We are a growers' cooperative on steep smallholdings where no tractor can go and people carry knapsack sprayers.
We want a battery-powered multirotor drone that sprays crops, for our members to fly and our own small workshop to look after.

1. Quantity: 60 a year.
2. Carries and sprays 5 litres of liquid per flight.
3. Runs on the packs we own: eight lithium cells, 33.6 V when full, 2.6 kg, 200 x 80 x 90 mm, with a QS8-S socket. A pack is changed without tools.
4. Weighs no more than 7 kg without pack and liquid, so that one person can lift it.
5. Takes off from our trailer deck: the turning blades stay within 1.3 x 1.3 m.
6. Folds by hand, without tools, to fit a bay 850 x 850 mm and 800 mm high.
7. From 1 m above the crop it wets a band at least 3 m wide. It can empty the tank within 2 minutes, doesn't drip when spraying stops, and reports the litres used.
8. Standing full on level ground, its spraying parts stay at least 60 mm clear of the ground. It takes a touchdown of 2 g with a full tank.
9. Flies load after load in air up to 35 °C, in its own spray, and is rinsed with water afterwards.
10. Works with our 12-channel, 2.4 GHz handsets, holds its position by satellite and gives the pilot a forward view.
11. A broken arm, leg or spray nozzle can be replaced with hand tools.

# The design

**What has to be lifted**

Liquid and pack are 7.6 kg before there is an aircraft. The pieces as sized add up to 6.5 kg and their leads to some 0.3, an estimate still to be weighed, so I load the frame with the full 7 kg that is allowed, 14.6 kg at take-off: 14.6 x 9.81 / 4 = 36 N per rotor in hover, if there are four.

Four or six? Six rotors might limp home after a motor failure. But six 457 mm discs in a ring, even touching, need a square of 2 x 457 x cos 15° + 457 = 1,340 mm, and the trailer gives 1,300. Six smaller rotors would fit, with two more motors, controllers, folds and locks to build and keep clean. I take four, so losing one rotor brings the machine down; whether the cooperative takes that risk is still to be asked. The flight controller therefore leaves the workshop set to refuse to start without a satellite fence and a ceiling for the plot; how far outside people must stand has to be worked out from speed and height. The motors sit 480 mm from the centre. Neighbouring shafts are then 679 mm apart, the discs clear each other by 222 mm, and the square over them is 679 + 457 = 1,136 mm.

Each rotor is driven directly by a bought 5215 outrunner. It gives 0.026 N m per ampere, and its controller is limited to 60 A, so the peak is 1.56 N m. Scaled up from hover, that is about 55 N of thrust; I design for 61 N, 1.7 times hover. Hover with a full tank takes 39 A, or 1.02 N m. A 5210, with 10 mm of stator, is rated at 0.9 and would be overloaded until 1.7 litres are sprayed, and a burnt-out motor drops the machine. The 5215 has 15 mm of stator and adds 0.28 kg over the four corners. A turn of its coils is 1.32 times as long, so at the same torque its copper heats 1.32 / 1.5² = 0.59 times as much, and the same heat allows 0.9 / √0.59 = 1.17 N m. If that holds at 25 °C, air at 35 °C takes 10 of the 100 K or so that the winding may warm, which leaves 1.17 x √0.9 = 1.1 N m, 8% above full hover. I order it by that rating, and will measure its temperature.

An 18 g blade whose mass centre runs 0.1 m from the shaft pulls with about 960 N at 7,000 rpm. Its 6 mm stainless pin is therefore held at both ends, in the hub and in a cap. The retaining screw seats on the pin's end, so tightening it doesn't clamp the blade.

**Arms that fold but must fly as if solid**

The arms are phenolic laminate tubes, 25 mm outside and 22 inside. At full thrust the tube bends most where it leaves its inner socket: 61 N x 260 mm = 15.9 N m, over a section modulus of 614 mm³, is 26 MPa. That is a quarter of what such laminate bears once; fatigue is to be tested. Stiffness falls short. With a modulus of about 7 GPa the motor rises some 7 mm. Aluminium would be ten times as stiff, but arms, legs and skids in it would add about 0.4 kg, and only 0.2 is left under the limit of 7. The arm tubes alone add 0.15, so they must change to it.

The hinge sees 61 x 310 mm = 18.9 N m. A loose pin there would rattle and wear, so the 4 mm pin only guides the fold and has play in the ears. A union nut, M36 x 1.5, draws the two faces together. A lever latch would be quicker than eight turns of a nut, but needs adjusting as it wears. The pin lies 11.5 mm under the arm's axis and the arm folds downward, so thrust pushes it toward its spread stop. On a smooth nut a hand's 3 N m would give about 3 / (0.2 x 0.036) = 420 N, which keeps the faces from tipping open only up to 420 x 0.017 = 7 N m, and hover alone brings 36 N x 0.31 m = 11 N m. Keeping the arm from tipping at full thrust takes 18.9 / 0.017 = 1,110 N, or 1,110 x 0.2 x 0.036 = 8 N m by hand. The nut therefore has two wings, 100 mm across and milled in one piece with it: two hands, each 45 mm from the axis, get there with 8 / 0.09 = 89 N each. Even then the ring of contact, 34 mm outside and 15 inside, starts to open at 1,110 N x (34² + 15²) / (8 x 34) mm = 5.6 N m, which is below hover, so in flight the faces open on the lower side while the nut's lip holds them. Keeping them shut at full thrust takes 8 x 18.9 / 5.6 = 27 N m, too much by hand: the joint needs a wider ring or a stronger latch, then a stiffness test.

The motor's leads run through the middle of the hinge. The nylon bushes there pass the motor's 12 mm plug, so a motor can be changed without soldering.

**A body that is also a heat sink**

Two 2 mm plates stand 36 mm apart, with the milled arm roots between them. The top one is routed laminate. The bottom one is laser-cut aluminium, because the four speed controllers are screwed flat onto it and shed some 40 W in hover; I estimate 33 K of warming. In 35 °C air that is 68 °C, about where PETG softens, so the printed PETG walls that close the sides must change to ASA. The leads of pack, pump, meter, mast and lamp enter from below, each through its own tight grommet.

Hover draws about 82 A at 28 V, or 2.3 kW. Of the plugs, only the QS8, good for 110 A, carries the whole current. Each controller has its own XT60 pair at 21 A in hover. The rotors have no fuses, since a blown one would drop the aircraft; pump and electronics have.

**Liquid and pack between the legs**

A tank bolted straight under the body would leave the pack on top, beside the mast. I hang a tray from the four legs instead, 140 mm under the body, with the pack strapped on it and the tank below. Both then sit near the middle, and the pack slides out between two legs. The tank is rotationally moulded HDPE, which suits a hollow, rounded shape at 60 a year. Ears moulded hollow would be too thin, so two solid HDPE rails are welded on, and steel sleeves take the tension of the bolts.

The legs lean 25° and put the skids 564 mm apart. At 2 g a foot carries 72 N; across the leg that is 30 N, and over the 383 mm below the tray it gives 11.6 N m and 51 MPa in a 16 x 13 mm tube. That is roughly half of what such laminate bears, but one skid may land first and double it: the legs need a wider tube. The feet also spring outward, some 20 mm each when standing full on slippery ground. Each leg stands in a milled aluminium socket, with a screw through both.

**Spray**

One 110° nozzle at 1 m covers 2 x 1,000 x tan 55° = 2,860 mm, which is too little. Three nozzles 392 mm apart reach 2,860 + 784 = 3,640 mm and overlap in the middle. The outer two hang under the rims of the rear discs, so how the wash spreads their spray needs a test. At 1 l/min each they empty 5 litres in 100 seconds, if the diaphragm pump, sold as 5 l/min, still gives 3 at their pressure; its curve has to show it. Valves that close below 0.7 bar stop the drip, and a turbine meter counts the litres.

The boom is 824 mm long and would just fit the bay, but the rear rotors swing down through the place of its ends. So it folds too, toward the nose, on two lap hinges with knurled nuts. Its clamps are printed, because leg and boom cross at a compound angle.

**Building and mending it**

The arms are built as units and screwed to the bottom plate, followed by walls, leg sockets and electronics. Legs, brackets, skids, the finished tank, boom and hoses follow. The motors go on next, with their leads drawn through the arms. The top plate closes the body, and mast and propellers come last. To change an arm, the top plate is lifted off and the motor unplugged; four screws from below, and a knife through the silicone beside the root, then free the arm.

**Against the brief**

- Five litres: the tank has room for about 5.3 and takes about 5.1 standing level, by estimate; to be confirmed by filling. It has no baffle, so slosh in flight is to be tested too.
- Pack: fit met, 93 mm high with its pad in 140 mm, with two hook-and-loop straps and one plug; whether it gives 82 A, and 210 A at peak, is to be asked.
- Mass under 7 kg: 6.8 by estimate, with the leads, which leaves only 0.2. Aluminium arms and wider legs would use that up, so weight must come off elsewhere; to be weighed.
- Blades within 1.3 m: met, 1,136 mm.
- Folded size: met, about 760 mm square and 708 high, of 850 and 800. Boom first, then blades parked, then arms; an arm must be lowered by hand, because one that drops dents its stop, which needs a buffer. Whether wet hands can give the winged lock nuts 8 N m is to be tested.
- Emptying: 100 of 120 seconds, if the pump's curve bears it out. No drip and litres counted: met by the bought valves and meter. Band: 3.6 m by geometry; to be tested in the rotor wash.
- Ground clearance: 90 mm unloaded, about 80 full with the legs' spring; to be tested.
- Touchdown at 2 g: not met until the legs have a wider tube; then to be tested, because they are springy.
- Load after load at 35 °C: by the sum above the motors bear 1.1 N m against 1.02 in full hover, which is little to spare; to be tested. Screws are stainless and the body is closed, but the motors are open, and shields let water into bearings: they need rubber-sealed ones, varnished coils and a rinsing test.
- Handset, satellite position and forward view: position met with a bought module. The handsets' protocol, and a screen for picture and litres, are to be settled with the cooperative.
- Repair with hand tools: met for arms, legs and nozzles.

I have still to work out how far outside the fence people must stand, and to measure on a stand the motors' temperature in full hover and the stiffness of the arms' joints. All three, and the changes named above, hold up its release: nobody flies it before.

design.py (build123d, millimetres) builds the pieces and their assembly, and ends with product, the parts list, where each made piece names the folder of its shop programs. Its other words: bodies: what moves as one, the first standing still; joins: how the copies of a body hold; joints: a tree, each at 0 in the pose drawn; stops: copies that meet at the end of a range; cables: drawn only; order: each copy with the way it comes from, and how far; show: about six seconds of the product at work; slings: cloth or cord fast to two bodies; carries: the load of its use; yearly: how many are made in a year; spec: the ratings, loads, sizes and flows of such a product; drives: what moves each axis; tools: tool points with their payload; balances: it walks, flies, swims or balances. Part 1 of 4:

FILE: design.py
"""Spraying quadcopter with a 5 litre tank. The boom is at the tail (-y), the filler and the camera at the nose (+y)."""
from functools import cache
from math import asin, atan2, cos, degrees, hypot, radians, sin, sqrt, tan

from build123d import *


CUT = Mode.SUBTRACT
UP, DOWN = (0, 0, 1), (0, 0, -1)
STANDING = (Align.CENTER, Align.CENTER, Align.MIN)
CORNERS = [(1, 1), (-1, 1), (-1, -1), (1, -1)]
SIDES = (1, -1)
M3_CLEAR, M3_SPOT = 3.4, 6.5
LEAD_IN, EDGE = 0.5, 0.3
TUBE_END_PLAY = 0.5  # a pinned tube ends short of its socket's floor, so that the pin alone places it

# Body
SHEET = 2
BODY_Z, BODY_GAP = 500, 36  # underside; room between the plates
FLOOR_Z = BODY_Z + SHEET
ROOF_Z = FLOOR_Z + BODY_GAP
TOP_Z = ROOF_Z + SHEET
BODY_SIDE, BULGE, BULGE_FLAT, BULGE_FOOT = 113, 126, 24, 44
PLATE_CORNER_W, PLATE_FILLET = 40, 4
STANDOFF_AT, STANDOFF_D, STANDOFF_THREAD = 43, 6, 8
WALL_T, WALL_BOSS = 2.4, 9
WALL_SCREW_AT = BULGE - WALL_BOSS / 2
NOSE_SCREW_X = 22
INSERT_M3, INSERT_M4 = (4, 4), (5, 6)  # heat-set inserts: outside, length
POWER_GROMMET, PUMP_GROMMET, SIGNAL_GROMMET = (12, 8, 16, 2), (8, 5, 11, 1.5), (5, 3, 8, 1.2)  # hole, bore, outside, lip; each is tight on its one lead
SIGNAL_HOLES = {"pump": (97, -26), "meter": (97, -37), "puck": (-97, -32), "lamp": (24, -112)}  # every lead enters from below
ANTENNA_AT, SMA_HOLE, SMA_THREAD = (90, -52), 6.5, 6.35  # SMA bulkhead jack, 1/4-36
WHIP_KNEE, WHIP_L, WHIP_DROOP = 26, 137, 45

# Folding arms; x runs outward from the hinge
ARM_Z = FLOOR_Z + BODY_GAP / 2
MOTOR_R, HINGE_R = 480, 170
ROOT_IN, ROOT_OUT, ROOT_W, ROOT_FILLET = 108, 155, 38, 2
ROOT_SCREW_R, ROOT_SCREW_T, ROOT_THREAD = (115, 135, 150), 15, 8
ROOT_WINDOW_W, ROOT_WINDOW_R, ROOT_FRONT, ROOT_NOTCH = 22, 6.5, 5, (26, 13)
LOCK_D, LOCK_PITCH, LOCK_RELIEF_W, LOCK_CLEAR_D = 36, 1.5, 2.5, 36.5  # M36 x 1.5 on the root's nose
O_RING = (34, 1.5)  # in the thread's relief, squeezed 17 %: it seals the joint and keeps the sleeve from shaking loose
PIN_Y, PIN_D, PIN_L, PIN_SPOT, PIN_TIGHT, PIN_FREE = 11.5, 4, 20, 6, 3.98, 4.1  # loose in the ears, so that it carries nothing in flight
EAR_R, EAR_BACK, EAR_PLAY, EAR_FILLET, TONGUE_H, TONGUE_SLOT = 4.4, 9, 0.1, 4.2, 8, 4.6  # the hinge under the sleeve
FOLD = 75  # downward, so that an arm's weight keeps it on its stop
HEEL_L, HEEL_RAMP = 13, 60  # the stop: the floor of the knuckle's slot lies flat on a heel under the tongue
CABLE_BORE, CABLE_MOUTH, CABLE_FLARE = 13.5, 15, 0.45  # reamed H7 for the bushes
BUSH, BUSH_BACK, ROOT_BUSH_L, KNUCKLE_BUSH_L = (12.4, CABLE_BORE + 0.1), 0.2, 20, 8  # nylon, pressed in: the leads slide in them as the arm folds, and the motor's plug passes them
SLEEVE_BORE, SLEEVE_PLAY, LAND_TO = 34, 0.1, 16.5  # the sleeve's lip pulls on the end of the knuckle's land
LAND_D = SLEEVE_BORE - SLEEVE_PLAY
SOCKET_D, KNUCKLE_L, SOCKET_DEPTH, SOCKET_SLIT = 28, 50, 41.5, 16
SLEEVE_D, SLEEVE_L, SLEEVE_GAP, SLEEVE_THREAD, SLEEVE_RELIEF_W, SLEEVE_LIP_D, SLEEVE_TURNS = 40, 34, 0.5, 11.5, 3, 28.2, 14
WING_SPAN, WING_T, WING_L, WING_STEP, WING_FILLET = 100, 8, 12, 0.5, 5  # two wings on the sleeve, for 8 N m by hand
ROOT_SHOULDER = ROOT_OUT - HINGE_R
SLEEVE_FROM = ROOT_SHOULDER + SLEEVE_GAP
SLEEVE_TO, LOCK_FROM = SLEEVE_FROM + SLEEVE_L, ROOT_SHOULDER + LOCK_RELIEF_W
COLLAR_D, COLLAR_W, COLLAR_SCREW_AT, COLLAR_LUG, COLLAR_LUG_W = 32, 9, 17.5, 21.5, 13
COLLAR_X = SLEEVE_TO + SLEEVE_TURNS * LOCK_PITCH
ARM_D, ARM_WALL, ARM_BORE, COLLAR_BORE, LUG_FILLET, SLIT = 25, 1.5, 25.1, 28.05, 5.2, 2
DOWEL_D, DOWEL_L, DOWEL_TIGHT, DOWEL_FREE, DOWEL_TIP = 3, 6, 2.98, 3.05, 10.5  # a dowel at each end of the tube sets the motor upright and keeps it on
KNUCKLE_DOWEL_X, MOUNT_DOWEL_X = 13.5, -58  # the knuckle's lies under the sleeve

# Motor mounts; x runs outward from the motor's shaft
MOUNT_RING_D, MOUNT_RING, MOUNT_TUBE_END, MOUNT_THROAT = 31, (-70, -42), -45, 16
MOUNT_DECK, MOUNT_CHEEK_Z, MOUNT_ROOM = (-12, -6), 0, 62
MOUNT_PLAN = [(-36, MOUNT_RING_D / 2), (-10, 26), (16, 26), (38, 17)]
MOUNT_SCREW_X, MOUNT_SCREW_Z, MOUNT_LUG_Z, MOUNT_LUG_W = (-64, -52), -16.5, -20.5, 13
MOUNT_WINDOW, BUMPER_SLOT = (-31, 22, 18), (32, 24, 5)  # centre, length, width
MOUNT_VENT, MOUNT_EYE, MOUNT_CHEEK_TO = (4, 19, 26, 7), 12, -26  # under the motor
ARM_TUBE_FROM = HINGE_R + KNUCKLE_L - SOCKET_DEPTH + TUBE_END_PLAY
ARM_TUBE_L = MOTOR_R + MOUNT_TUBE_END - TUBE_END_PLAY - ARM_TUBE_FROM
TUBE_DOWELS = (HINGE_R + KNUCKLE_DOWEL_X - ARM_TUBE_FROM, MOTOR_R + MOUNT_DOWEL_X - ARM_TUBE_FROM)
SEAL_D, SEAL_T, SEAL_X, SEAL_SLOT_Z = 23.2, 3, MOUNT_TUBE_END - 4, -4  # shuts the tube's end and holds the motor's leads down
LEAD_OUTLET = ((-29, -24), (-6.5, 6.5), (-3.5, 1.5))  # on the motor's base, 3 under the bell's rim

# Motors and propellers
MOTOR_Z = ARM_Z + MOUNT_DECK[1]
MOTOR_D, MOTOR_H, MOTOR_BASE, MOTOR_PCD, SHAFT_D, SHAFT_TOP = 59, 36, 4, 25, 6, 62  # 5215 outrunner: four M3 on a 25 circle, M6 shaft
STATOR_D, STATOR_H, STATOR_Z, STATOR_TEETH, MAGNETS = 52, 15, 11, 24, 22
BEARING_D, BEARING_W, BEARING_Z = 15, 5, (2, 26)  # 696
DOG_AT, DOG_D = 5.5, 2.5
HUB_T, HUB_BOSS, HUB_CAP_T, HUB_LOBE, HUB_WAIST, HUB_BORE, DOG_HOLE = 5, 16, 3, 6, 11, 6.05, 2.7
BLADE_PIVOT, BLADE_SCREW, BLADE_EYE, BLADE_ROOT_T, BLADE_WASHER = 18, 4, 16, 6, 1
# A blade pulls with 960 N at 7000 rpm. Its plain pin is borne by hub and cap, and bends with 115 MPa
BLADE_PIN_D, BLADE_PIN_HEAD, BLADE_PIN_THREAD, BLADE_PIN_TIGHT, BLADE_PIN_FREE, BLADE_BORE = 6, (9, 0.7), 9, 5.97, 6.04, 6.1
BLADE_SQUEEZE = 0.04  # each root's two PTFE washers are picked by thickness to give it within 0.02: the blade stays where it is folded, and flings out straight
HUB_GAP = BLADE_ROOT_T + 2 * BLADE_WASHER - BLADE_SQUEEZE
BLADE_PIN_L = HUB_T + HUB_GAP + HUB_CAP_T
PROP_D, PROP_PITCH = 457, 165
# radius, leading edge, trailing edge, thickness, share of the full twist
BLADE_ROWS = [(23, 5.5, -5.5, 5.4, 0), (34, 7, -9, 4.8, 0.3), (50, 10, -17, 4.2, 0.7), (70, 12, -23, 3.8, 1), (100, 13, -21, 3.2, 1),
              (140, 13, -17, 2.6, 1), (180, 11, -13, 2, 1), (215, 9, -9, 1.5, 1), (225, 8, -7, 1.3, 1), (PROP_D / 2, 5, -4, 1, 1)]
SPIN = (1, -1, 1, -1)
ROTOR_POSE = (46, 16, 106, 77)
PARKED = 180  # from its arm: one blade of a rotor points at the body before the arm is folded
BLADE_FOLD = (-110, 116)  # back and forward, to the next blade
BLADE_POSE = ((-3, 5, -1), (3, 4, -6), (-4, 2, 2), (0, -1, 0))

# Landing gear
LEG_D, LEG_WALL, LEG_TOP, LEG_LEAN, LEG_TURN = 16, 1.5, (56, 81), 25, 5
SKID_Z, SKID_L, SKID_CAP_D, SKID_CAP_L, SKID_CAP_END = 13, 498, 26, 26, 6
CLAMP_PLAY, CLAMP_WALL, LUG_W, LUG_H, LUG_SLIT = 0.2, 3, 14, 13, 2.5
LEG_BORE = LEG_D + CLAMP_PLAY
LEG_CLAMP_D = LEG_D + 2 * CLAMP_WALL
LUG_SCREW, LUG_END = 2.5, 7  # beyond the clamp's outside
PINCH_WASHER = (9, 0.8)
SOCKET_L, SOCKET_FLOOR, SOCKET_BARREL, SOCKET_BORE, SOCKET_SHOULDER = 56, 9, 21, 16.1, 14
SOCKET_FLANGE_IN, SOCKET_FLANGE_W, SOCKET_FLANGE_T, SOCKET_GUSSET = 18, 38, 6, 19
SOCKET_LUG, SOCKET_LUG_H, SOCKET_SCREW_AT, SOCKET_SAW_R, SOCKET_SAW_AT = 17.5, 10, 13.5, 25, (16, 65)
CROSS_AT, CROSS_GRIP, CROSS_SPOT = 22, 20, 8  # a screw through socket and leg carries the tank
SOCKET_SCREWS = [(-13, 15), (-13, -15), (6, 15), (6, -15)]
TEE_L, TEE_H, TEE_SEAT, TEE_SCREW = 40, 36, 10, (15, 15)
TEE_CROSS, TEE_CROSS_HOLE = 28, 4.5  # a screw through tee and leg keeps the skid on; the leg's hole lets it stand turned either way
TEE_RAKE = degrees(asin(sin(radians(LEG_LEAN)) * sin(radians(LEG_TURN))))
LEG_L = (BODY_Z - SKID_Z) / cos(radians(LEG_LEAN)) - SOCKET_FLOOR - TEE_SEAT

# Tank and tray
TANK_TOP, TANK_BOTTOM, TANK_W, TANK_TAIL, TANK_NOSE = 358, 263, 180, -132, 125
TANK_WALL, TANK_R, LIP_R = 3, 10, 6
SHOULDER_X, SHOULDER_Y, SHOULDER_TOP, SHOULDER_KNEE, SHOULDER_FOOT = 124, 62, 340, 295, 270
NOSE_DECK, SUMP_Z, SUMP_Y, SUMP_FLAT, SUMP_FROM = 346, 200, 60, 36, -36
FILLER_Y, FILLER_D, FILLER_PITCH, FILLER_TOP, FILLER_HOLE, NOSE_CHIN = 170, 60, 2, 364, 50, 300  # M60 x 2
OUTLET_D, OUTLET_PITCH, OUTLET_Z, OUTLET_HOLE = 30, 2, 186, 22  # M30 x 2
NECK_FLANGE, NECK_WALL, NECK_BEAD = 2, 2.5, (1.5, 0.8)  # both necks are spin-welded into the tank, and seal on a narrow bead
FILLER_NECK = (FILLER_D, FILLER_PITCH, FILLER_TOP - NOSE_DECK, FILLER_HOLE)
OUTLET_NECK = (OUTLET_D, OUTLET_PITCH, SUMP_Z - OUTLET_Z, OUTLET_HOLE)
TANK_CHINE = (14, 10)  # the bevel of the tail's lower corners
EAR_AT, TANK_EAR, TANK_EAR_T, RAIL_RISE = (101, 105), 25, 10, 1  # the ears are too thin to mould hollow, and are the ends of two solid rails, welded on
EAR_SLEEVE, EAR_SLEEVE_HOLE, RAIL_HOLE = (5.3, 7), 7.2, 8  # a steel sleeve takes each bolt's tension past rail, tray and bracket
TANK_PLAY = 2  # round the rails, and in the holes of the screws that meet the tank, whose sizes stray by 0.8
STRAP_ROOM, DRAIN_X, DRAIN = 100, -38, (26, 13)  # the drain's width between the centres of its rounds, at top and foot
CAP_D, CAP_H, CAP_T, CAP_RELIEF, CAP_VENT, GASKET_T, GASKET_BORE, GASKET_SQUEEZE = 70, 20, 3, 4, 6, 2, 40, 0.3  # breather and gasket
CAP_FLUTES, FLUTE_D, FLUTE_DEPTH, FLUTE_L = 12, 10, 1.8, 14  # for wet gloves
TRAY_L, TRAY_EAR_Y, TRAY_NOTCH, TRAY_EYE, TRAY_SCREW = 220, 117.5, 50, 36, (57, EAR_AT[1])
TRAY_TOP = TANK_TOP + SHEET
STRAP_AT, STRAP_W, STRAP_T, STRAP_RISE, STRAP_SLOT = (37, 46), 16, 1.2, 55, (4, 20)
TRAY_SLOT, TRAY_HOLES, TRAY_HOLE_D = (85, 32, 4), (78, 60), 3
PAD, PAD_T, SIDE_PAD_X = (60, 24), 3, 54
BRACKET_H, BRACKET_NUT_Z, BRACKET_WELL, BRACKET_BLOCK, BRACKET_CLAMP_L = 14, 8, 12.5, 17, 24

# Spray boom
BOOM_D, BOOM_WALL, BOOM_Y, BOOM_Z, BOOM_END, BOOM_HINGE_X = 14, 1, -115, 251, 412, 240
BOOM_BORE = BOOM_D + CLAMP_PLAY
BOOM_CLAMP_D = BOOM_D + 2 * CLAMP_WALL
BOOM_CLAMP_L, BOOM_CLAMP_X = 26, 176
JOINT_D, JOINT_L, JOINT_SOCKET, JOINT_SEAT, JOINT_SEAT_W, JOINT_HOLE, JOINT_PLAY = 17, 33, 20, 7, 10, 4.1, 0.1  # lap and sockets
JOINT_RELIEF, JOINT_PIN, JOINT_PIN_X, BOOM_FOLD = (10, 0.3), (3, 16), 23, 90  # the laps grip on their rims; a spring pin holds and clocks each half
JOINT_STUB, WAVE_WASHER, SLIP_WASHER = 6, 0.5, 0.8  # the nut bears on PTFE, so that folding doesn't undo it
GLUE_PLAY = 0.1
BOOM_MID_L = 2 * (BOOM_HINGE_X - JOINT_L + JOINT_SOCKET - TUBE_END_PLAY)
BOOM_TIP_FROM = BOOM_HINGE_X + JOINT_L - JOINT_SOCKET + TUBE_END_PLAY
NOZZLE_PITCH, DROP_Y, DROP_TOP, DROP_L = 392, -22, 6, 94
DROP_BLOCK_W, DROP_HEAD, DROP_SOCKET_L, DROP_SCREW_X = 30, (-1, 9), 38, 10
DROP_SLOT, DROP_SCREW_Z, DROP_SCREW_HOLE = (40, 18, 7), 5, 2.7  # centre, length, width; from the tube's lower end
NOZZLE_Z = BOOM_Z + DROP_TOP - DROP_L
NOZZLE_SPIGOT, NOZZLE_VALVE_Z, NOZZLE_CAP_Z, NOZZLE_L = 18, -25, -48, 73

# Pump and plumbing
PUMP_Y, PUMP_FLANGE_Z, PUMP_FLANGE_T, PUMP_PORT_Z, PUMP_BARB, PUMP_MOTOR_D = -70, 207, 4, 144, 38, 46
PUMP_PLATE, PUMP_SCREW, PUMP_CHEEK, PUMP_RING_T = (84, 50), (36, 17), 12, 4  # the bracket under the tank
PUMP_HOLE, PUMP_WASHER = 4 + TANK_PLAY, (4.3, 9, 2)  # the pump's flange is drilled out to the bracket's holes before fitting, and thick washers bridge them
PUMP_SEAT = 10  # the screws take 0.2 N m, pass right through their inserts and end 2 short of the seats' floors
METER_AT, METER_L, METER_HEX, METER_ELBOW_Y, METER_ELBOW_L, METER_SWIVEL = (106, -18, 158), 66, 7, 52, 22, (7, -20)
OUTLET_PORT_Z, OUTLET_PORT_L, OUTLET_TURN = 166, 20, -30
HOSE_BORE = {12: 9, 8: 5, 6: 4}  # none bends tighter than 50, 25 and 15
PORT_D = {12: 19, 8: 14.5, 6: 12}
PORT_DEPTH, RELEASE_H, REDUCER_L = 11, 2.5, 31
MANIFOLD_X, MANIFOLD_ARM, MANIFOLD_BRANCH = -140, 18, (0.45, -0.7, 0.55)
PUMP_REDUCER_X, MID_REDUCER_X, TIP_REDUCER_X, FEED_TIE_X, HOSE_TIE_X = -55, -98, 256, 107, 322
TIP_REDUCER_DROP, TIP_REDUCER_RISE, REDUCER_TIE_X = 20, 13, 284
MID_REDUCER_OFF, MID_REDUCER_HANG = 46, -20  # from the boom's axis: it hangs between its two hoses
HOSE_HANG, TIP_HANG, TIE_W, TIE_T = 35, 90, 2.5, 1  # degrees under the boom's tail side

# Electronics
BOARD, BOARD_R, BOARD_T, BOARD_SCREW_AT, BOARD_HOLE, BOARD_SPACER, DECK_POST = 76, 2, 2, 31, 3.2, 4, 12
BOARD_Z = FLOOR_Z + BOARD_SPACER
DECK_Z, DECK = BOARD_Z + BOARD_T + DECK_POST, 72
XT60_AT, XT60, XT60_PITCH = (23, -28), (15, 15.6, 8.2), 7.2  # XT60 power connector
XT60_PLUG_L, XT60_PIN_HOLE, BATTERY_HOLE, LEAD_HOLE, LEAD_PITCH = 12, 2.7, 5.5, 1.4, 5.4
XT60_PINS = [(XT60_AT[0] - 0.4, XT60_AT[1] - s * XT60_PITCH / 2) for s in SIDES]
BATTERY_PADS, PUMP_PADS, MODULE_PADS = [(s * 9, 2) for s in SIDES], (0, -12), (12, 32)
ESC_AT, ESC, ESC_SCREW_Y, ESC_SOCKET_X = (68, 13), (30, 50, 15), 15, -7
CONTROLLER, TAPE_T = (40, 54, 14), 1
MODULE, POWER_MODULE_AT, RECEIVER_AT = (50, 24, 12), (0, 96), (-8, -96)
SOCKET_DEEP, SIGNAL_PITCH, SIGNAL_PLUG_L = 3, 5, 5  # what of a module's plug goes in; from socket to socket; what stands out
PLUG_SIZES = {"Signal plug": (3.6, 7), "Five volt plug": (5, 6), "Twelve volt plug": (6.6, 4.4), "Pack plug": (10.2, 5.2), "Coax plug": (3.5, 3.5)}  # none mates in another's socket
MOTOR_PLUG, LINE_PLUG, PULSE_PLUG, LINE_NOSE = (12, 12), (10, 11), (8, 11), 6  # round connectors: diameter, length of a half; the meter's doesn't mate with the pump's
PUMP_PLUG_AT, METER_PLUG_AT = ((52, -39, 227), (-0.95, 0.3, -0.15)), ((63, -41, 171), (0.55, 0.7, -0.45))
LAMP, LAMP_SCREW = 34, 13
CAMERA_Z, CAMERA_SCREW_X, CAMERA_LAMP_X, CAMERA_DEPTH = 517, 11, 35, 36
BATTERY_PLUG, BATTERY_PLUG_AT, PLUG_TIE_Z = (30, 34, 15), (-92, 33, 388), 432  # QS8, free beside the pack; its leads are tied to a nose leg, so that no pull reaches the board
BATTERY_LEAD, PUMP_LEAD, SIGNAL_LEAD, PHASE_LEAD, LEAD_TIE_Z = 8, 5, 3, 3.5, 426

# Mast
MAST_D, MAST_BASE_H, MAST_BASE_D, MAST_FOOT_W, MAST_FOOT_T, MAST_SOCKET = 5, 31, 15, 16, 3, 20
MAST_FOOT_D, MAST_TAPER, MAST_TIP_D = 2 * ROOT_SCREW_T + 9, 13, 8
PUCK_Z, PUCK_D, PUCK_H, SEAT_D, SEAT_T, SEAT_H, SEAT_STEM, SEAT_SOCKET = 695, 64, 13, 24, 2, 16, 8, 11
MAST_FROM = TOP_Z + MAST_BASE_H - MAST_SOCKET
MAST_L = PUCK_Z - SEAT_H + SEAT_SOCKET - MAST_FROM


# Places and features that several pieces share

def facing(at, z_dir, x_dir=None):
    return Plane(origin=at, x_dir=x_dir, z_dir=z_dir).location


def turn(point, angle):
    x, y = point
    return (x * cos(radians(angle)) - y * sin(radians(angle)), x * sin(radians(angle)) + y * cos(radians(angle)))


def arm_angle(k):
    return 45 + 90 * k


def on_arm(k, r, t=0, z=ARM_Z):
    return Rot(0, 0, arm_angle(k)) * Pos(r, t, z)


def leg_way(sx, sy):
    x, y = turn((sin(radians(LEG_LEAN)), 0), LEG_TURN)
    return Vector(sx * x, sy * y, -cos(radians(LEG_LEAN)))


def leg_point(sx, sy, z):
    way = leg_way(sx, sy)
    return Vector(sx * LEG_TOP[0], sy * LEG_TOP[1], BODY_Z) + way * ((z - BODY_Z) / way.Z)


def across_leg(sx, sy, z, toward):
    """On the leg at that height: z up the leg, x square to it on the side named."""
    up = -leg_way(sx, sy)
    return facing(leg_point(sx, sy, z), up, Vector(toward) - up * up.dot(Vector(toward)))


def socket_place(sx, sy):
    return facing(leg_point(sx, sy, BODY_Z), UP, (leg_way(sx, sy).X, leg_way(sx, sy).Y, 0))


def rod(d, start, end, mode=Mode.ADD):
    start, end = Vector(start), Vector(end)
    with Locations(facing(start, end - start)):
        Cylinder(d / 2, (end - start).length, align=STANDING, mode=mode)


def block(x, y, z, mode=Mode.ADD):
    with Locations((x[0], y[0], z[0])):
        Box(x[1] - x[0], y[1] - y[0], z[1] - z[0], align=Align.MIN, mode=mode)


def turned(outline, at=Location(), mode=Mode.ADD):
    """A half section of (radius, height) points, revolved about the z axis of a place."""
    half = Face(Wire.make_polygon([(r, 0, z) for r, z in outline]))
    add(at * Solid.revolve(half, 360, Axis.Z), mode=mode)


ALONG_X = Plane.YZ.location
PIN_DOWN = Rot(-90, 0, 0)  # an arm's hinge is drawn with its pin at +y, and stands with the pin under the bore


def seam(d, z, at=Location()):
    """A fine groove round a cylinder, where two shells of a bought unit meet."""
    turned([(d / 2 - 0.4, z), (d / 2 + 0.1, z - 0.5), (d / 2 + 0.1, z + 0.5)], at, CUT)


def pinch_lug(at, outside, slit):
    """A lug on the x side of a clamp about z, slit from slit[0] to slit[1], with the hole of its M3 screw."""
    with Locations(at):
        block((0, outside / 2 + LUG_END), (-LUG_W / 2, LUG_W / 2), (-LUG_H / 2, LUG_H / 2))
        block((0, outside), (-LUG_SLIT / 2, LUG_SLIT / 2), slit, CUT)
        rod(M3_CLEAR, (outside / 2 + LUG_SCREW, -LUG_W / 2, 0), (outside / 2 + LUG_SCREW, LUG_W / 2, 0), CUT)


def pinch_place(at, outside):
    """Where the washer of a lug's screw bears."""
    return at * facing((outside / 2 + LUG_SCREW, LUG_W / 2, 0), (0, 1, 0))


def make_tube(d, wall, length):
    with BuildPart() as tube:
        with BuildSketch():
            Circle(d / 2)
            Circle(d / 2 - wall, mode=CUT)
        extrude(amount=length)
    return tube.part


# Body

def quarters(points):
    return [turn(p, 90 * k) for k in range(4) for p in points]


def side_line(inset, corner):
    """The body's +x side, inset, ending on lines that run `corner` beside the arms."""
    end, shift = BODY_SIDE - inset - corner * sqrt(2), inset * tan(atan2(BULGE - BODY_SIDE, BULGE_FOOT - BULGE_FLAT) / 2)
    half = [(BULGE - inset, BULGE_FLAT - shift), (BODY_SIDE - inset, BULGE_FOOT - shift), (BODY_SIDE - inset, end)]
    return [(x, -y) for x, y in half[::-1]] + half


def plate_outline():
    corner = [turn((ROOT_OUT, s * PLATE_CORNER_W / 2), 45) for s in (-1, 1)]
    with BuildSketch(mode=Mode.PRIVATE) as outline:
        Polygon(*quarters(side_line(0, PLATE_CORNER_W / 2) + corner), align=None)
        fillet(outline.vertices(), PLATE_FILLET)
    return outline.sketch


def root_screws(radii):
    return [turn((r, s * ROOT_SCREW_T), arm_angle(k)) for k in range(4) for r in radii for s in SIDES]


STANDOFFS = [(sx * STANDOFF_AT, sy * STANDOFF_AT) for sx, sy in CORNERS]
WALL_SCREWS = [(WALL_SCREW_AT, 0), (-WALL_SCREW_AT, 0), (0, -WALL_SCREW_AT), (NOSE_SCREW_X, WALL_SCREW_AT), (-NOSE_SCREW_X, WALL_SCREW_AT)]
LOWER_ROOT_SCREWS = root_screws(ROOT_SCREW_R[::2])
LEG_SCREWS = [tuple((socket_place(*c) * Pos(u, v)).position)[:2] for c in CORNERS for u, v in SOCKET_SCREWS]
BOARD_SCREWS = quarters([(BOARD_SCREW_AT, 0)])
ESC_SCREWS = quarters([(ESC_AT[0], ESC_AT[1] + s * ESC_SCREW_Y) for s in SIDES])
ANTENNAS = [(s * ANTENNA_AT[0], ANTENNA_AT[1]) for s in SIDES]


@cache
def make_top_plate():
    with BuildPart() as plate:
        extrude(plate_outline(), SHEET)
        with Locations(*root_screws(ROOT_SCREW_R), *STANDOFFS, *WALL_SCREWS):
            Hole(M3_CLEAR / 2)
    return plate.part


@cache
def make_bottom_plate():
    """Aluminium: it is the heat sink of the four speed controllers, whose 40 W in hover warm it by some 33 K"""
    with BuildPart() as plate:
        extrude(plate_outline(), SHEET)
        with Locations(*LOWER_ROOT_SCREWS, *STANDOFFS, *WALL_SCREWS, *LEG_SCREWS, *BOARD_SCREWS, *ESC_SCREWS):
            Hole(M3_CLEAR / 2)
        for d, points in ((POWER_GROMMET[0], BATTERY_PADS), (PUMP_GROMMET[0], [PUMP_PADS]), (SIGNAL_GROMMET[0], SIGNAL_HOLES.values()), (SMA_HOLE, ANTENNAS)):
            with Locations(*points):
                Hole(d / 2)
    return plate.part


@cache
def make_standoff():
    with BuildPart() as standoff:
        Cylinder(STANDOFF_D / 2, BODY_GAP, align=STANDING)
        chamfer(standoff.edges().filter_by(GeomType.CIRCLE), EDGE)
        rod(3, (0, 0, 0), (0, 0, STANDOFF_THREAD), CUT)
        rod(3, (0, 0, BODY_GAP), (0, 0, BODY_GAP - STANDOFF_THREAD), CUT)
    return standoff.part


def wall_blank(screws):
    """A wall on the +x side, with a post and two insert holes for each screw. The silicone that seals it to roots and plates is left off"""
    beside = ROOT_W / 2 + CLAMP_PLAY
    with BuildPart(mode=Mode.PRIVATE) as wall:
        with BuildSketch():
            Polygon(*side_line(0, beside), *side_line(WALL_T, beside)[::-1], align=None)
            with Locations(*[(WALL_SCREW_AT - 0.5, y) for y in screws]):
                RectangleRounded(WALL_BOSS - 1, WALL_BOSS - 1, 2)
        extrude(amount=BODY_GAP)
        for y in screws:
            rod(INSERT_M3[0], (WALL_SCREW_AT, y, 0), (WALL_SCREW_AT, y, INSERT_M3[1] + 2), CUT)
            rod(INSERT_M3[0], (WALL_SCREW_AT, y, BODY_GAP), (WALL_SCREW_AT, y, BODY_GAP - INSERT_M3[1] - 2), CUT)
    return wall.part


@cache
def make_side_wall():
    with BuildPart() as wall:
        add(wall_blank([0]))
    return wall.part


@cache
def make_tail_wall():
    with BuildPart() as wall:
        add(wall_blank([0]))
        for s in SIDES:
            y, z = s * LAMP_SCREW, BODY_GAP / 2 + s * LAMP_SCREW
            block((BULGE - 7, BULGE - 1), (y - 3, y + 3), (0, BODY_GAP))
            rod(1.7, (BULGE, y, z), (BULGE - 7, y, z), CUT)
    return wall.part


@cache
def make_nose_wall():
    with BuildPart() as wall:
        add(wall_blank([s * NOSE_SCREW_X for s in SIDES]))
        for y, d in ((CAMERA_SCREW_X, M3_CLEAR), (-CAMERA_SCREW_X, M3_CLEAR), (0, 9)):  # the camera's plugs pass the middle hole
            rod(d, (BULGE, y, CAMERA_Z - FLOOR_Z), (BULGE - WALL_T, y, CAMERA_Z - FLOOR_Z), CUT)
    return wall.part


@cache
def make_deck():
    with BuildPart() as deck:
        with BuildSketch():
            RectangleRounded(DECK, DECK, 14)
            with Locations(*BOARD_SCREWS):
                Circle(M3_CLEAR / 2, mode=CUT)
        extrude(amount=SHEET)
    return deck.part


@cache
def make_power_board():
    with BuildPart() as board:
        with BuildSketch():
            RectangleRounded(BOARD, BOARD, BOARD_R)
            with Locations(*BOARD_SCREWS):
                Circle(BOARD_HOLE / 2, mode=CUT)
            with Locations(*quarters(XT60_PINS)):
                Circle(XT60_PIN_HOLE / 2, mode=CUT)
            with Locations(*BATTERY_PADS):
                Circle(BATTERY_HOLE / 2, mode=CUT)
            with Locations(PUMP_PADS, MODULE_PADS), GridLocations(LEAD_PITCH, 0, 2, 1):
                Circle(LEAD_HOLE / 2, mode=CUT)
        extrude(amount=BOARD_T)
    return board.part


# Arms

def hinge_outline(part):
    """Seen along the pin: the root at its "tongue" and at its "pockets", and the knuckle at its "ears"."""
    far = 2 * LOCK_D
    with BuildSketch(mode=Mode.PRIVATE) as outline:
        Rectangle(far, far, align=(Align.MIN if part == "ears" else Align.MAX, Align.CENTER))
        with Locations((0, PIN_Y)):
            if part == "pockets":
                with Locations((0, far / 4)):
                    SlotCenterToCenter(far / 2, 2 * (EAR_R + EAR_PLAY), rotation=90, mode=CUT)
            else:
                Circle(EAR_R)
            if part == "tongue":
                Polygon((0, 0), turn((EAR_R, 0), HEEL_RAMP), (0, EAR_R / sin(radians(HEEL_RAMP))), align=None)
            if part == "ears":
                with Locations((EAR_BACK, EAR_R)):
                    RectangleRounded(far, far, EAR_FILLET, align=(Align.MAX, Align.MIN), mode=CUT)
            else:
                with Locations(Rot(0, 0, FOLD) * Pos(TONGUE_SLOT, HEEL_L)):
                    RectangleRounded(far, far, EAR_FILLET, align=(Align.MIN, Align.MAX), mode=CUT)
        fillet(outline.vertices().sort_by_distance((0, PIN_Y - EAR_R, 0))[0], EAR_FILLET)
    return outline.sketch


def root_plan():
    back = ROOT_IN - HINGE_R
    with BuildSketch(mode=Mode.PRIVATE) as plan:
        with Locations(((back + ROOT_SHOULDER) / 2, 0)):
            Rectangle(ROOT_SHOULDER - back, ROOT_W)
        with Locations((back, 0)):
            RectangleRounded(2 * (ROOT_SHOULDER - ROOT_FRONT - back), ROOT_WINDOW_W, ROOT_WINDOW_R, mode=CUT)
        fillet(plan.vertices().group_by(Axis.X)[0], ROOT_FILLET)
    return plan.sketch


@cache
def make_arm_root():
    back, crest, relief, land = ROOT_IN - HINGE_R, LOCK_D / 2, O_RING[0] / 2, LAND_D / 2
    with BuildPart() as root:
        turned([(0, ROOT_SHOULDER), (relief, ROOT_SHOULDER), (relief, LOCK_FROM), (crest, LOCK_FROM), (crest, land - crest), (land, 0), (land, EAR_R), (0, EAR_R)], ALONG_X)
        with BuildPart(mode=Mode.INTERSECT):
            extrude(PIN_DOWN * hinge_outline("pockets"), LOCK_D, both=True)
            extrude(PIN_DOWN * hinge_outline("tongue"), TONGUE_H / 2, both=True)
        extrude(root_plan(), BODY_GAP / 2, both=True)
        with BuildSketch(Plane.XZ), Locations((back, 0)):
            SlotOverall(2 * ROOT_NOTCH[0], ROOT_NOTCH[1])
        extrude(amount=ROOT_W, both=True, mode=CUT)
        turned([(0, back), (CABLE_BORE / 2, back), (CABLE_BORE / 2, -CABLE_FLARE), (CABLE_MOUTH / 2, 0), (CABLE_MOUTH / 2, EAR_R), (0, EAR_R)], ALONG_X, CUT)
        rod(PIN_TIGHT, (0, -TONGUE_H, -PIN_Y), (0, TONGUE_H, -PIN_Y), CUT)
        for up, radii in ((1, ROOT_SCREW_R), (-1, ROOT_SCREW_R[::2])):
            for r in radii:
                for s in SIDES:
                    rod(3, (r - HINGE_R, s * ROOT_SCREW_T, up * BODY_GAP / 2), (r - HINGE_R, s * ROOT_SCREW_T, up * (BODY_GAP / 2 - ROOT_THREAD)), CUT)
    return root.part


@cache
def make_arm_knuckle():
    bore, seat, land, out, way, mouth = ARM_BORE / 2, KNUCKLE_L - SOCKET_DEPTH, LAND_D / 2, SOCKET_D / 2, CABLE_BORE / 2, CABLE_MOUTH / 2
    with BuildPart() as knuckle:
        turned([(mouth, -EAR_R), (land, -EAR_R), (land, LAND_TO - EDGE), (land - EDGE, LAND_TO), (out, LAND_TO), (out, KNUCKLE_L - EDGE), (out - EDGE, KNUCKLE_L),
                (bore + LEAD_IN, KNUCKLE_L), (bore, KNUCKLE_L - LEAD_IN), (bore, seat), (mouth, seat), (way, seat - CABLE_FLARE), (way, CABLE_FLARE), (mouth, 0)], ALONG_X)
        extrude(hinge_outline("ears"), LAND_D, both=True, mode=Mode.INTERSECT)
        with BuildSketch(Plane.YZ.offset(TONGUE_SLOT)):
            with Locations((LAND_D / 2, 0)):
                SlotCenterToCenter(LAND_D, TONGUE_H + 2 * EAR_PLAY)
        extrude(amount=-TONGUE_SLOT - EAR_R, mode=CUT)
        rod(PIN_FREE, (0, PIN_Y, -LAND_D), (0, PIN_Y, LAND_D), CUT)
        rod(PIN_SPOT, (0, PIN_Y, PIN_L / 2), (0, PIN_Y, LAND_D), CUT)
        rod(DOWEL_TIGHT, (KNUCKLE_DOWEL_X, 0, 0), (KNUCKLE_DOWEL_X, 0, LAND_D), CUT)
        block((KNUCKLE_L - SOCKET_SLIT, KNUCKLE_L), (-SOCKET_D, SOCKET_D), (-SLIT / 2, SLIT / 2), CUT)
    return knuckle.part


@cache
def make_lock_sleeve():
    """A union nut: it runs on the root's thread, and its lip draws the knuckle's face onto the root's. It never reaches the root's shoulder."""
    out, clear, crest, bore, lip = SLEEVE_D / 2, LOCK_CLEAR_D / 2, LOCK_D / 2, SLEEVE_BORE / 2, SLEEVE_LIP_D / 2
    thread_to = LOCK_FROM + SLEEVE_THREAD
    with BuildPart() as sleeve:
        turned([(clear + EDGE, SLEEVE_FROM), (out - LEAD_IN, SLEEVE_FROM), (out, SLEEVE_FROM + LEAD_IN), (out, SLEEVE_TO - LEAD_IN), (out - LEAD_IN, SLEEVE_TO),
                (lip + EDGE, SLEEVE_TO), (lip, SLEEVE_TO - EDGE), (lip, LAND_TO), (bore, LAND_TO), (bore, thread_to + SLEEVE_RELIEF_W), (clear, thread_to + SLEEVE_RELIEF_W),
                (clear, thread_to), (crest, thread_to), (crest, LOCK_FROM), (clear, LOCK_FROM), (clear, SLEEVE_FROM + EDGE)])
        with BuildSketch(Plane.XY.offset(SLEEVE_TO - 1 - WING_L)) as wings:
            Circle(out + WING_STEP)
            SlotOverall(WING_SPAN, WING_T)
            fillet([v for v in wings.vertices() if abs(hypot(v.X, v.Y) - out - WING_STEP) < 0.01], WING_FILLET)
            Circle(out - 1, mode=CUT)
        extrude(amount=WING_L)
    return sleeve.part


@cache
def make_o_ring(bore, cord):
    with BuildPart() as ring:
        Torus((bore + cord) / 2, cord / 2)
    return ring.part


def ring_with_lug(d, lug, lug_w):
    """A ring about the origin with a lug toward -y."""
    with BuildSketch(mode=Mode.PRIVATE) as outline:
        Circle(d / 2)
        Rectangle(lug_w, lug, align=(Align.CENTER, Align.MAX))
        fillet([v for v in outline.vertices() if -lug + 1 < v.Y < -1], LUG_FILLET)
    return outline.sketch


@cache
def make_arm_collar():
    with BuildPart() as collar:
        extrude(ring_with_lug(COLLAR_D, COLLAR_LUG, COLLAR_LUG_W), COLLAR_W)
        Hole(COLLAR_BORE / 2)
        block((-SLIT / 2, SLIT / 2), (-COLLAR_LUG, 0), (0, COLLAR_W), CUT)
        rod(M3_CLEAR, (0, -COLLAR_SCREW_AT, COLLAR_W / 2), (COLLAR_D, -COLLAR_SCREW_AT, COLLAR_W / 2), CUT)
        rod(M3_SPOT, (COLLAR_LUG_W / 2, -COLLAR_SCREW_AT, COLLAR_W / 2), (COLLAR_D, -COLLAR_SCREW_AT, COLLAR_W / 2), CUT)
        rod(3, (0, -COLLAR_SCREW_AT, COLLAR_W / 2), (-COLLAR_D, -COLLAR_SCREW_AT, COLLAR_W / 2), CUT)
    return collar.part


@cache
def make_arm_tube():
    with BuildPart() as tube:
        add(make_tube(ARM_D, ARM_WALL, ARM_TUBE_L))
        for z in TUBE_DOWELS:
            rod(DOWEL_FREE, (0, 0, z), (ARM_D, 0, z), CUT)
    return tube.part


@cache
def make_tube_seal():
    """It is slit to its rim with a knife, to go round the leads; the slit is left off"""
    with BuildPart() as seal:
        with BuildSketch():
            Circle(SEAL_D / 2)
            with Locations((0, SEAL_SLOT_Z)):
                SlotOverall(3 * PHASE_LEAD, PHASE_LEAD, mode=CUT)
        extrude(amount=SEAL_T)
    return seal.part


MOTOR_SCREWS = quarters([turn((MOTOR_PCD / 2, 0), 45)])


def mount_plan():
    half = [(MOUNT_RING[1], MOUNT_RING_D / 2), *MOUNT_PLAN]
    with BuildSketch(mode=Mode.PRIVATE) as plan:
        Polygon(*[(x, -y) for x, y in half], *half[::-1], align=None)
        fillet([v for v in plan.vertices() if v.X > MOUNT_RING[1] + 1], 8)
        Circle(MOUNT_EYE / 2, mode=CUT)
        with Locations((BUMPER_SLOT[0], 0)):
            SlotOverall(*BUMPER_SLOT[1:], rotation=90, mode=CUT)
        with Locations(*[(MOUNT_VENT[0], s * MOUNT_VENT[1]) for s in SIDES]):
            SlotOverall(*MOUNT_VENT[2:], mode=CUT)
    return plan.sketch


def mount_window():
    with BuildSketch(mode=Mode.PRIVATE) as window:
        with Locations((MOUNT_WINDOW[0], 0)):
            RectangleRounded(*MOUNT_WINDOW[1:], 5.5)
    return window.sketch


@cache
def make_motor_mount():
    bore, (mouth, neck), (under, deck) = ARM_BORE / 2, MOUNT_RING, MOUNT_DECK
    with BuildPart() as mount:
        extrude(Plane.XY.offset(under) * mount_plan(), MOUNT_CHEEK_Z - under, dir=UP)
        extrude(mount_window(), MOUNT_RING_D, both=True, mode=CUT)
        rod(MOUNT_ROOM, (0, 0, deck), (0, 0, MOUNT_CHEEK_Z), CUT)
        block((MOUNT_CHEEK_TO, MOUNT_ROOM), (-MOUNT_ROOM, MOUNT_ROOM), (deck, MOUNT_CHEEK_Z), CUT)
        extrude(Plane.YZ.offset(mouth) * ring_with_lug(MOUNT_RING_D, -MOUNT_LUG_Z, MOUNT_LUG_W), neck - mouth, dir=(1, 0, 0))
        turned([(0, mouth), (bore + LEAD_IN, mouth), (bore, mouth + LEAD_IN), (bore, MOUNT_TUBE_END), (MOUNT_THROAT / 2, MOUNT_TUBE_END),
                (MOUNT_THROAT / 2, MOUNT_WINDOW[0]), (0, MOUNT_WINDOW[0])], ALONG_X, CUT)
        block((mouth, neck), (-SLIT / 2, SLIT / 2), (MOUNT_LUG_Z, 0), CUT)
        for x in MOUNT_SCREW_X:
            rod(M3_CLEAR, (x, 0, MOUNT_SCREW_Z), (x, MOUNT_RING_D, MOUNT_SCREW_Z), CUT)
            rod(M3_SPOT, (x, MOUNT_LUG_W / 2, MOUNT_SCREW_Z), (x, MOUNT_RING_D, MOUNT_SCREW_Z), CUT)
            rod(3, (x, 0, MOUNT_SCREW_Z), (x, -MOUNT_RING_D, MOUNT_SCREW_Z), CUT)
        rod(DOWEL_TIGHT, (MOUNT_DOWEL_X, 0, 0), (MOUNT_DOWEL_X, MOUNT_RING_D, 0), CUT)
        with Locations(*MOTOR_SCREWS):
            Hole(M3_CLEAR / 2)
    return mount.part


# Propellers

BLADE_PIVOTS = [turn((BLADE_PIVOT, 0), 120 * i) for i in range(3)]
DOGS = [(0, s * DOG_AT) for s in SIDES]


def hub_outline():
    with BuildSketch(mode=Mode.PRIVATE) as outline:
        Circle(HUB_WAIST)
        with PolarLocations(BLADE_PIVOT / 2, 3):
            SlotCenterToCenter(BLADE_PIVOT, 2 * HUB_LOBE)
        fillet([v for v in outline.vertices() if abs(hypot(v.X, v.Y) - HUB_WAIST) < 0.01], 5)
    return outline.sketch


@cache
def make_propeller_hub():
    with BuildPart() as hub:
        extrude(hub_outline(), HUB_T)
        Cylinder(HUB_BOSS / 2, HUB_T + HUB_GAP, align=STANDING)
        Hole(HUB_BORE / 2)
        with Locations(*BLADE_PIVOTS):
            Hole(BLADE_PIN_TIGHT / 2)
        with Locations(*DOGS):
            Hole(DOG_HOLE / 2)
    return hub.part


def hub_cap_blank():
    with BuildPart(mode=Mode.PRIVATE) as blank:
        extrude(hub_outline(), HUB_CAP_T)
        Hole(SHAFT_D / 2 + 0.1)
    return blank.part


@cache
def make_hub_cap():
    with BuildPart() as cap:
        add(hub_cap_blank())
        with Locations(*BLADE_PIVOTS):
            Hole(BLADE_PIN_FREE / 2)
    return cap.part


@cache
def make_blade_pin():
    """Pressed up through the hub to its head. The screw seats on its end, and so never clamps the blade."""
    r, (head, head_t), core = BLADE_PIN_D / 2, BLADE_PIN_HEAD, BLADE_SCREW / 2
    with BuildPart() as pin:
        turned([(0, -head_t), (head / 2, -head_t), (head / 2, 0), (r, 0), (r, BLADE_PIN_L - EDGE), (r - EDGE, BLADE_PIN_L), (core, BLADE_PIN_L),
                (core, BLADE_PIN_L - BLADE_PIN_THREAD), (0, BLADE_PIN_L - BLADE_PIN_THREAD)])
    return pin.part


def blade_section(r, lead, trail, thick, twist):
    slope = twist * PROP_PITCH / (6.283 * r)
    camber = twist * 0.04 * (lead - trail)

    def point(u, side):
        y = lead + (trail - lead) * u
        return Vector(r - BLADE_PIVOT, y, y * slope + 4 * camber * u * (1 - u) + side * (0.25 + (thick / 2 - 0.25) * 2.6 * sqrt(u) * (1 - u)))

    steps = (1, 0.75, 0.5, 0.28, 0.12, 0.03)
    skin = [point(u, 1) for u in steps] + [point(0, 0)] + [point(u, -1) for u in steps[::-1]]
    return Face(Wire([Edge.make_spline(skin, parameters=[0, 2, 4, 6, 7.6, 8.8, 9.5, 10.2, 11.4, 13, 15, 17, 19]), Edge.make_line(skin[-1], skin[0])]))


@cache
def make_blade():
    """Turns anticlockwise, seen from above."""
    with BuildPart() as blade:
        loft([blade_section(*row) for row in BLADE_ROWS])
        Cylinder(BLADE_EYE / 2, BLADE_ROOT_T)
        Hole(BLADE_BORE / 2, BLADE_ROOT_T)
    return blade.part


@cache
def make_reverse_blade():
    with BuildPart() as blade:
        add(make_blade())
        mirror(about=Plane.XZ, mode=Mode.REPLACE)
    return blade.part


@cache
def make_motor_base():
    with BuildPart() as base:
        with BuildSketch():
            Circle(STATOR_D / 2 + 1)
            with PolarLocations(21, 4):
                SlotOverall(18, 8, rotation=90, mode=CUT)
            with Locations(*MOTOR_SCREWS):
                Circle(3 / 2, mode=CUT)
        extrude(amount=MOTOR_BASE)
        block(*LEAD_OUTLET)
        Cylinder(10, BEARING_Z[1] + BEARING_W, align=STANDING)
        Hole(BEARING_D / 2 - 1)
        rod(BEARING_D, (0, 0, 0), (0, 0, BEARING_Z[0] + BEARING_W), CUT)
        rod(BEARING_D, (0, 0, BEARING_Z[1]), (0, 0, MOTOR_H), CUT)
    return base.part


@cache
def make_motor_stator():
    with BuildPart() as stator:
        with BuildSketch(Plane.XY.offset(STATOR_Z)):
            Circle(STATOR_D / 2)
            Circle(STATOR_D / 2 - 1.5, mode=CUT)
            with PolarLocations(STATOR_D / 2, STATOR_TEETH, 180 / STATOR_TEETH):
                Rectangle(5, 1.4, mode=CUT)
            with PolarLocations(19.5, STATOR_TEETH):
                Rectangle(11, 2)
            Circle(15)
            Circle(10, mode=CUT)
        extrude(amount=STATOR_H)
        with Locations((0, 0, STATOR_Z + STATOR_H / 2)), PolarLocations(20.2, STATOR_TEETH):
            Box(7.6, 4, STATOR_H + 5)  # coils
    return stator.part


@cache
def make_motor_bearing():
    return make_tube(BEARING_D, (BEARING_D - SHAFT_D) / 2 - 0.02, BEARING_W)


@cache
def make_motor_shaft():
    r, collar = SHAFT_D / 2, BEARING_Z[0] - 0.05
    with BuildPart() as shaft:
        turned([(0, 0.5), (4.5, 0.5), (4.5, collar), (r, collar), (r, SHAFT_TOP - 0.7), (r - 0.7, SHAFT_TOP), (0, SHAFT_TOP)])
    return shaft.part

@cache
def make_motor_bell():
    out, top, hub = MOTOR_D / 2, MOTOR_H - 1, BEARING_Z[1] + BEARING_W + 0.05
    with BuildPart() as bell:
        turned([(SHAFT_D / 2, hub), (4.5, hub), (4.5, top - 2.5), (out - 3, top - 2.5), (out - 1.3, top - 4), (out - 1.3, MOTOR_BASE + 0.5), (out, MOTOR_BASE + 0.5),
                (out, top - 2), (out - 2, top), (HUB_WAIST, top), (HUB_WAIST, MOTOR_H), (SHAFT_D / 2, MOTOR_H)])
        for z in (STATOR_Z - 2, top - 7):
            seam(MOTOR_D, z)
        with Locations((0, 0, STATOR_Z + STATOR_H / 2)), PolarLocations(STATOR_D / 2 + 1.5, MAGNETS):
            Box(2.4, 6, STATOR_H + 1)
        with BuildSketch(Plane.XY.offset(top)):
            with PolarLocations(19.5, 6, 30):
                RectangleRounded(10, 12, 3)
        extrude(amount=-3, mode=CUT)
        for x, y in DOGS:
            rod(DOG_D, (x, y, MOTOR_H), (x, y, MOTOR_H + HUB_T))
    return bell.part


# Landing gear

SOCKET_WAY = Vector(sin(radians(LEG_LEAN)), 0, -cos(radians(LEG_LEAN)))
IN_SOCKET = facing((0, 0, 0), SOCKET_WAY, (SOCKET_WAY.Z, 0, -SOCKET_WAY.X))  # z down the leg, x toward the body's middle


def under_plate(inward, down):
    """A point of the socket's side view, from where the leg's axis meets the bottom plate."""
    return turn((inward, down), -LEG_LEAN)


def socket_side():
    r, neck = SOCKET_BARREL / 2, SOCKET_L - SOCKET_LUG_H
    with BuildSketch(mode=Mode.PRIVATE) as side:
        Polygon(under_plate(-r / cos(radians(LEG_LEAN)), 0), under_plate(SOCKET_FLANGE_IN, 0), under_plate(SOCKET_FLANGE_IN, SOCKET_FLANGE_T), (r, SOCKET_GUSSET),
                (r, neck), (SOCKET_LUG, neck), (SOCKET_LUG, SOCKET_L), (-r, SOCKET_L), align=None)
        fillet([v for v in side.vertices() if abs(v.X - r) < 0.01], LUG_FILLET)
    return side.sketch


def socket_section():
    return Rot(0, 0, 90) * ring_with_lug(SOCKET_BARREL, SOCKET_LUG, COLLAR_LUG_W)


@cache
def make_leg_socket():
    """Milled from aluminium, because the whole load hangs on it and every landing bends it. z runs down the leg."""
    r, bore, lug_z = SOCKET_BARREL / 2, SOCKET_BORE / 2, SOCKET_L - SOCKET_LUG_H / 2
    with BuildPart() as socket:
        block((-r, SOCKET_FLANGE_W), (-r, r), (-SOCKET_FLANGE_IN, SOCKET_SHOULDER))
        extrude(Plane.XY.offset(SOCKET_SHOULDER) * socket_section(), SOCKET_L - SOCKET_SHOULDER, dir=UP)
        with Locations(IN_SOCKET.inverse()):
            Box(2 * SOCKET_FLANGE_W, SOCKET_FLANGE_W, 2 * SOCKET_FLANGE_T)
        extrude(Plane.XZ * socket_side(), SOCKET_FLANGE_W, both=True, mode=Mode.INTERSECT)
        turned([(0, SOCKET_FLOOR), (bore, SOCKET_FLOOR), (bore, SOCKET_L - LEAD_IN), (bore + LEAD_IN, SOCKET_L), (0, SOCKET_L)], mode=CUT)
        with BuildSketch(Plane.XZ), Locations(Pos(SOCKET_SAW_AT) * Pos(SOCKET_SAW_R, 0)):
            SlotCenterToCenter(2 * SOCKET_SAW_R, 2 * SOCKET_SAW_R)
        extrude(amount=SLIT / 2, both=True, mode=CUT)
        rod(M3_CLEAR, (SOCKET_SCREW_AT, 0, lug_z), (SOCKET_SCREW_AT, r, lug_z), CUT)
        rod(M3_SPOT, (SOCKET_SCREW_AT, COLLAR_LUG_W / 2, lug_z), (SOCKET_SCREW_AT, r, lug_z), CUT)
        rod(3, (SOCKET_SCREW_AT, 0, lug_z), (SOCKET_SCREW_AT, -r, lug_z), CUT)
        rod(M3_CLEAR, (0, -r, CROSS_AT), (0, r, CROSS_AT), CUT)
        for s in SIDES:
            rod(CROSS_SPOT, (0, s * CROSS_GRIP / 2, CROSS_AT), (0, s * SOCKET_BARREL, CROSS_AT), CUT)
        with Locations(IN_SOCKET.inverse()), Locations(*SOCKET_SCREWS):
            Hole(3 / 2, SOCKET_FLANGE_T)
    return socket.part


@cache
def make_leg():
    top, foot = CROSS_AT - SOCKET_FLOOR, LEG_L + TEE_SEAT - TEE_CROSS
    with BuildPart() as leg:
        add(make_tube(LEG_D, LEG_WALL, LEG_L))
        rod(M3_CLEAR, (-LEG_D, 0, top), (LEG_D, 0, top), CUT)
        rod(TEE_CROSS_HOLE, (0, -LEG_D, foot), (0, LEG_D, foot), CUT)
    return leg.part


@cache
def make_skid():
    return make_tube(LEG_D, LEG_WALL, SKID_L)


def clamp_bore(d, start, end):
    """A through bore with a lead-in at each end."""
    start, end = Vector(start), Vector(end)
    r, length = d / 2, (end - start).length
    turned([(0, 0), (r + LEAD_IN, 0), (r, LEAD_IN), (r, length - LEAD_IN), (r + LEAD_IN, length), (0, length)], facing(start, end - start), CUT)


TEE_UP = Vector(0, -sin(radians(TEE_RAKE)), cos(radians(TEE_RAKE)))


@cache
def make_skid_tee():
    with BuildPart() as tee:
        rod(LEG_CLAMP_D, (0, -TEE_L / 2, 0), (0, TEE_L / 2, 0))
        rod(LEG_CLAMP_D - 0.4, (0, 0, 0), TEE_UP * TEE_H)
        with BuildSketch(Plane.YZ):
            half = [(TEE_L / 2, 0), (TEE_L / 2, TEE_SCREW[1] + 3), (LEG_D / 2 - 1, TEE_H - 5)]
            Polygon(*half, *[(-y, z) for y, z in half[::-1]], align=None)
        extrude(amount=LUG_W / 2, both=True)
        cross = TEE_UP * TEE_CROSS
        rod(M3_CLEAR, cross + (-LEG_D, 0, 0), cross + (LEG_D, 0, 0), CUT)
        for s in SIDES:
            rod(CROSS_SPOT, cross + (s * CROSS_GRIP / 2, 0, 0), cross + (s * LEG_D, 0, 0), CUT)
        clamp_bore(LEG_BORE, (0, -TEE_L / 2, 0), (0, TEE_L / 2, 0))
        turned([(0, TEE_SEAT), (LEG_BORE / 2, TEE_SEAT), (LEG_BORE / 2, TEE_H - LEAD_IN), (LEG_BORE / 2 + LEAD_IN, TEE_H), (0, TEE_H)], facing((0, 0, 0), TEE_UP), CUT)
        block((-LUG_SLIT / 2, LUG_SLIT / 2), (-TEE_L, TEE_L), (0, 2 * TEE_H), CUT)
        for s in SIDES:
            rod(M3_CLEAR, (-LUG_W, s * TEE_SCREW[0], TEE_SCREW[1]), (LUG_W, s * TEE_SCREW[0], TEE_SCREW[1]), CUT)
    return tee.part


@cache
def make_skid_cap():
    with BuildPart() as cap:
        with Locations((0, 0, SKID_CAP_END - SKID_CAP_L)):
            Cylinder(SKID_CAP_D / 2, SKID_CAP_L, align=STANDING)
        fillet(cap.edges().filter_by(GeomType.CIRCLE).sort_by(Axis.Z)[-1], 7)
        fillet(cap.edges().filter_by(GeomType.CIRCLE).sort_by(Axis.Z)[0], 3)
        with Locations((0, 0, -9)):
            Torus(SKID_CAP_D / 2 + 0.3, 1.2, mode=CUT)
        rod(LEG_D - 0.5, (0, 0, 0), (0, 0, -SKID_CAP_L), CUT)
    return cap.part


# Tank

TRAY_SCREWS = [(sx * TRAY_SCREW[0], sy * TRAY_SCREW[1]) for sx, sy in CORNERS]
EARS = [(sx * EAR_AT[0], sy * EAR_AT[1]) for sx, sy in CORNERS]
PUMP_SCREWS = [(sx * PUMP_SCREW[0], sy * PUMP_SCREW[1]) for sx, sy in CORNERS]


def tank_lumps():
    """The radius of each lump's edges, and its corners, which lie so far inside the skin. The rails' top is z = 0."""
    r, lip = TANK_R, LIP_R
    x, low, high, deck, crest = TANK_W / 2 - r, TANK_BOTTOM + r, TANK_TOP - TANK_EAR_T - r, SHOULDER_TOP - r, TANK_TOP - RAIL_RISE
    box = [(u, y, z) for y in (TANK_TAIL + r, TANK_NOSE - r) for u, z in ((x - TANK_CHINE[0], low), (x, low + TANK_CHINE[1]), (x, high))]
    shoulders = [(u, s * (SHOULDER_Y - r), z) for s in SIDES for u, z in ((SHOULDER_X - r, deck), (SHOULDER_X - r, SHOULDER_KNEE + r / 2), (x - 2, SHOULDER_FOOT + r / 2))]
    nose = [(x - 1, y, z) for y in (SUMP_FROM, TANK_NOSE - r - 1) for z in (low + 1, NOSE_DECK - r)] + [(SUMP_FLAT / 2, SUMP_Y + s * SUMP_FLAT / 2, SUMP_Z + r) for s in SIDES]
    nose += [(u, FILLER_Y + v, z) for u, v in ((27, 14), (13, 28)) for z in (NOSE_CHIN + r, NOSE_DECK - r)]
    lumps = [(r, [(s * u, y, z) for u, y, z in lump for s in SIDES]) for lump in (box, shoulders, nose)]
    bed = (TANK_EAR + TANK_PLAY) / 2
    for s in SIDES:  # a ridge on each side of the straps' room, and the tail's lip on each side of its drain
        lumps.append((lip, [(s * u, t * (EAR_AT[1] - bed - lip), z) for u in (STRAP_ROOM / 2 + lip, TANK_W / 2 - lip) for t in SIDES for z in (crest - lip, high - lip)]))
        outline = [(s * (x - 1), crest - lip), (DRAIN_X + s * DRAIN[0] / 2, crest - lip), (DRAIN_X + s * DRAIN[1] / 2, high - lip), (s * (x - 1), high - lip)]
        lumps.append((lip, [(u, y, z) for u, z in outline for y in (TANK_TAIL + lip, -EAR_AT[1] - bed - lip)]))
    return [(radius, [(u, y, z - TANK_TOP) for u, y, z in corners]) for radius, corners in lumps]


@cache
def tank_body():
    with BuildPart(mode=Mode.PRIVATE) as body:
        for radius, corners in tank_lumps():
            with BuildPart():
                ConvexPolyhedron(corners)
                offset(amount=radius, kind=Kind.ARC)
    return body.part


@cache
def tank_form(inset):
    """The tank as moulded, closed, with the seats of the pump's inserts; inset by its wall it is the room inside."""
    with BuildPart(mode=Mode.PRIVATE) as seat:
        Cylinder(INSERT_M4[0] / 2, PUMP_SEAT, align=STANDING)
        if inset:
            offset(amount=inset, kind=Kind.ARC)
    with BuildPart(mode=Mode.PRIVATE) as form:
        add(offset(tank_body(), -inset, kind=Kind.ARC, mode=Mode.PRIVATE) if inset else tank_body())
        with Locations((0, PUMP_Y, TANK_BOTTOM - TANK_TOP)), Locations(*PUMP_SCREWS):
            add(seat.part, mode=CUT)
    return form.part


@cache
def make_tank():
    with BuildPart() as tank:
        add(tank_form(0))
        add(tank_form(TANK_WALL), mode=CUT)
        rod(FILLER_HOLE, (0, FILLER_Y, NOSE_DECK - TANK_TOP), (0, FILLER_Y, NOSE_DECK - TANK_TOP - 2 * TANK_WALL), CUT)
        rod(OUTLET_HOLE, (0, SUMP_Y, SUMP_Z - TANK_TOP), (0, SUMP_Y, SUMP_Z - TANK_TOP + 2 * TANK_WALL), CUT)
    return tank.part
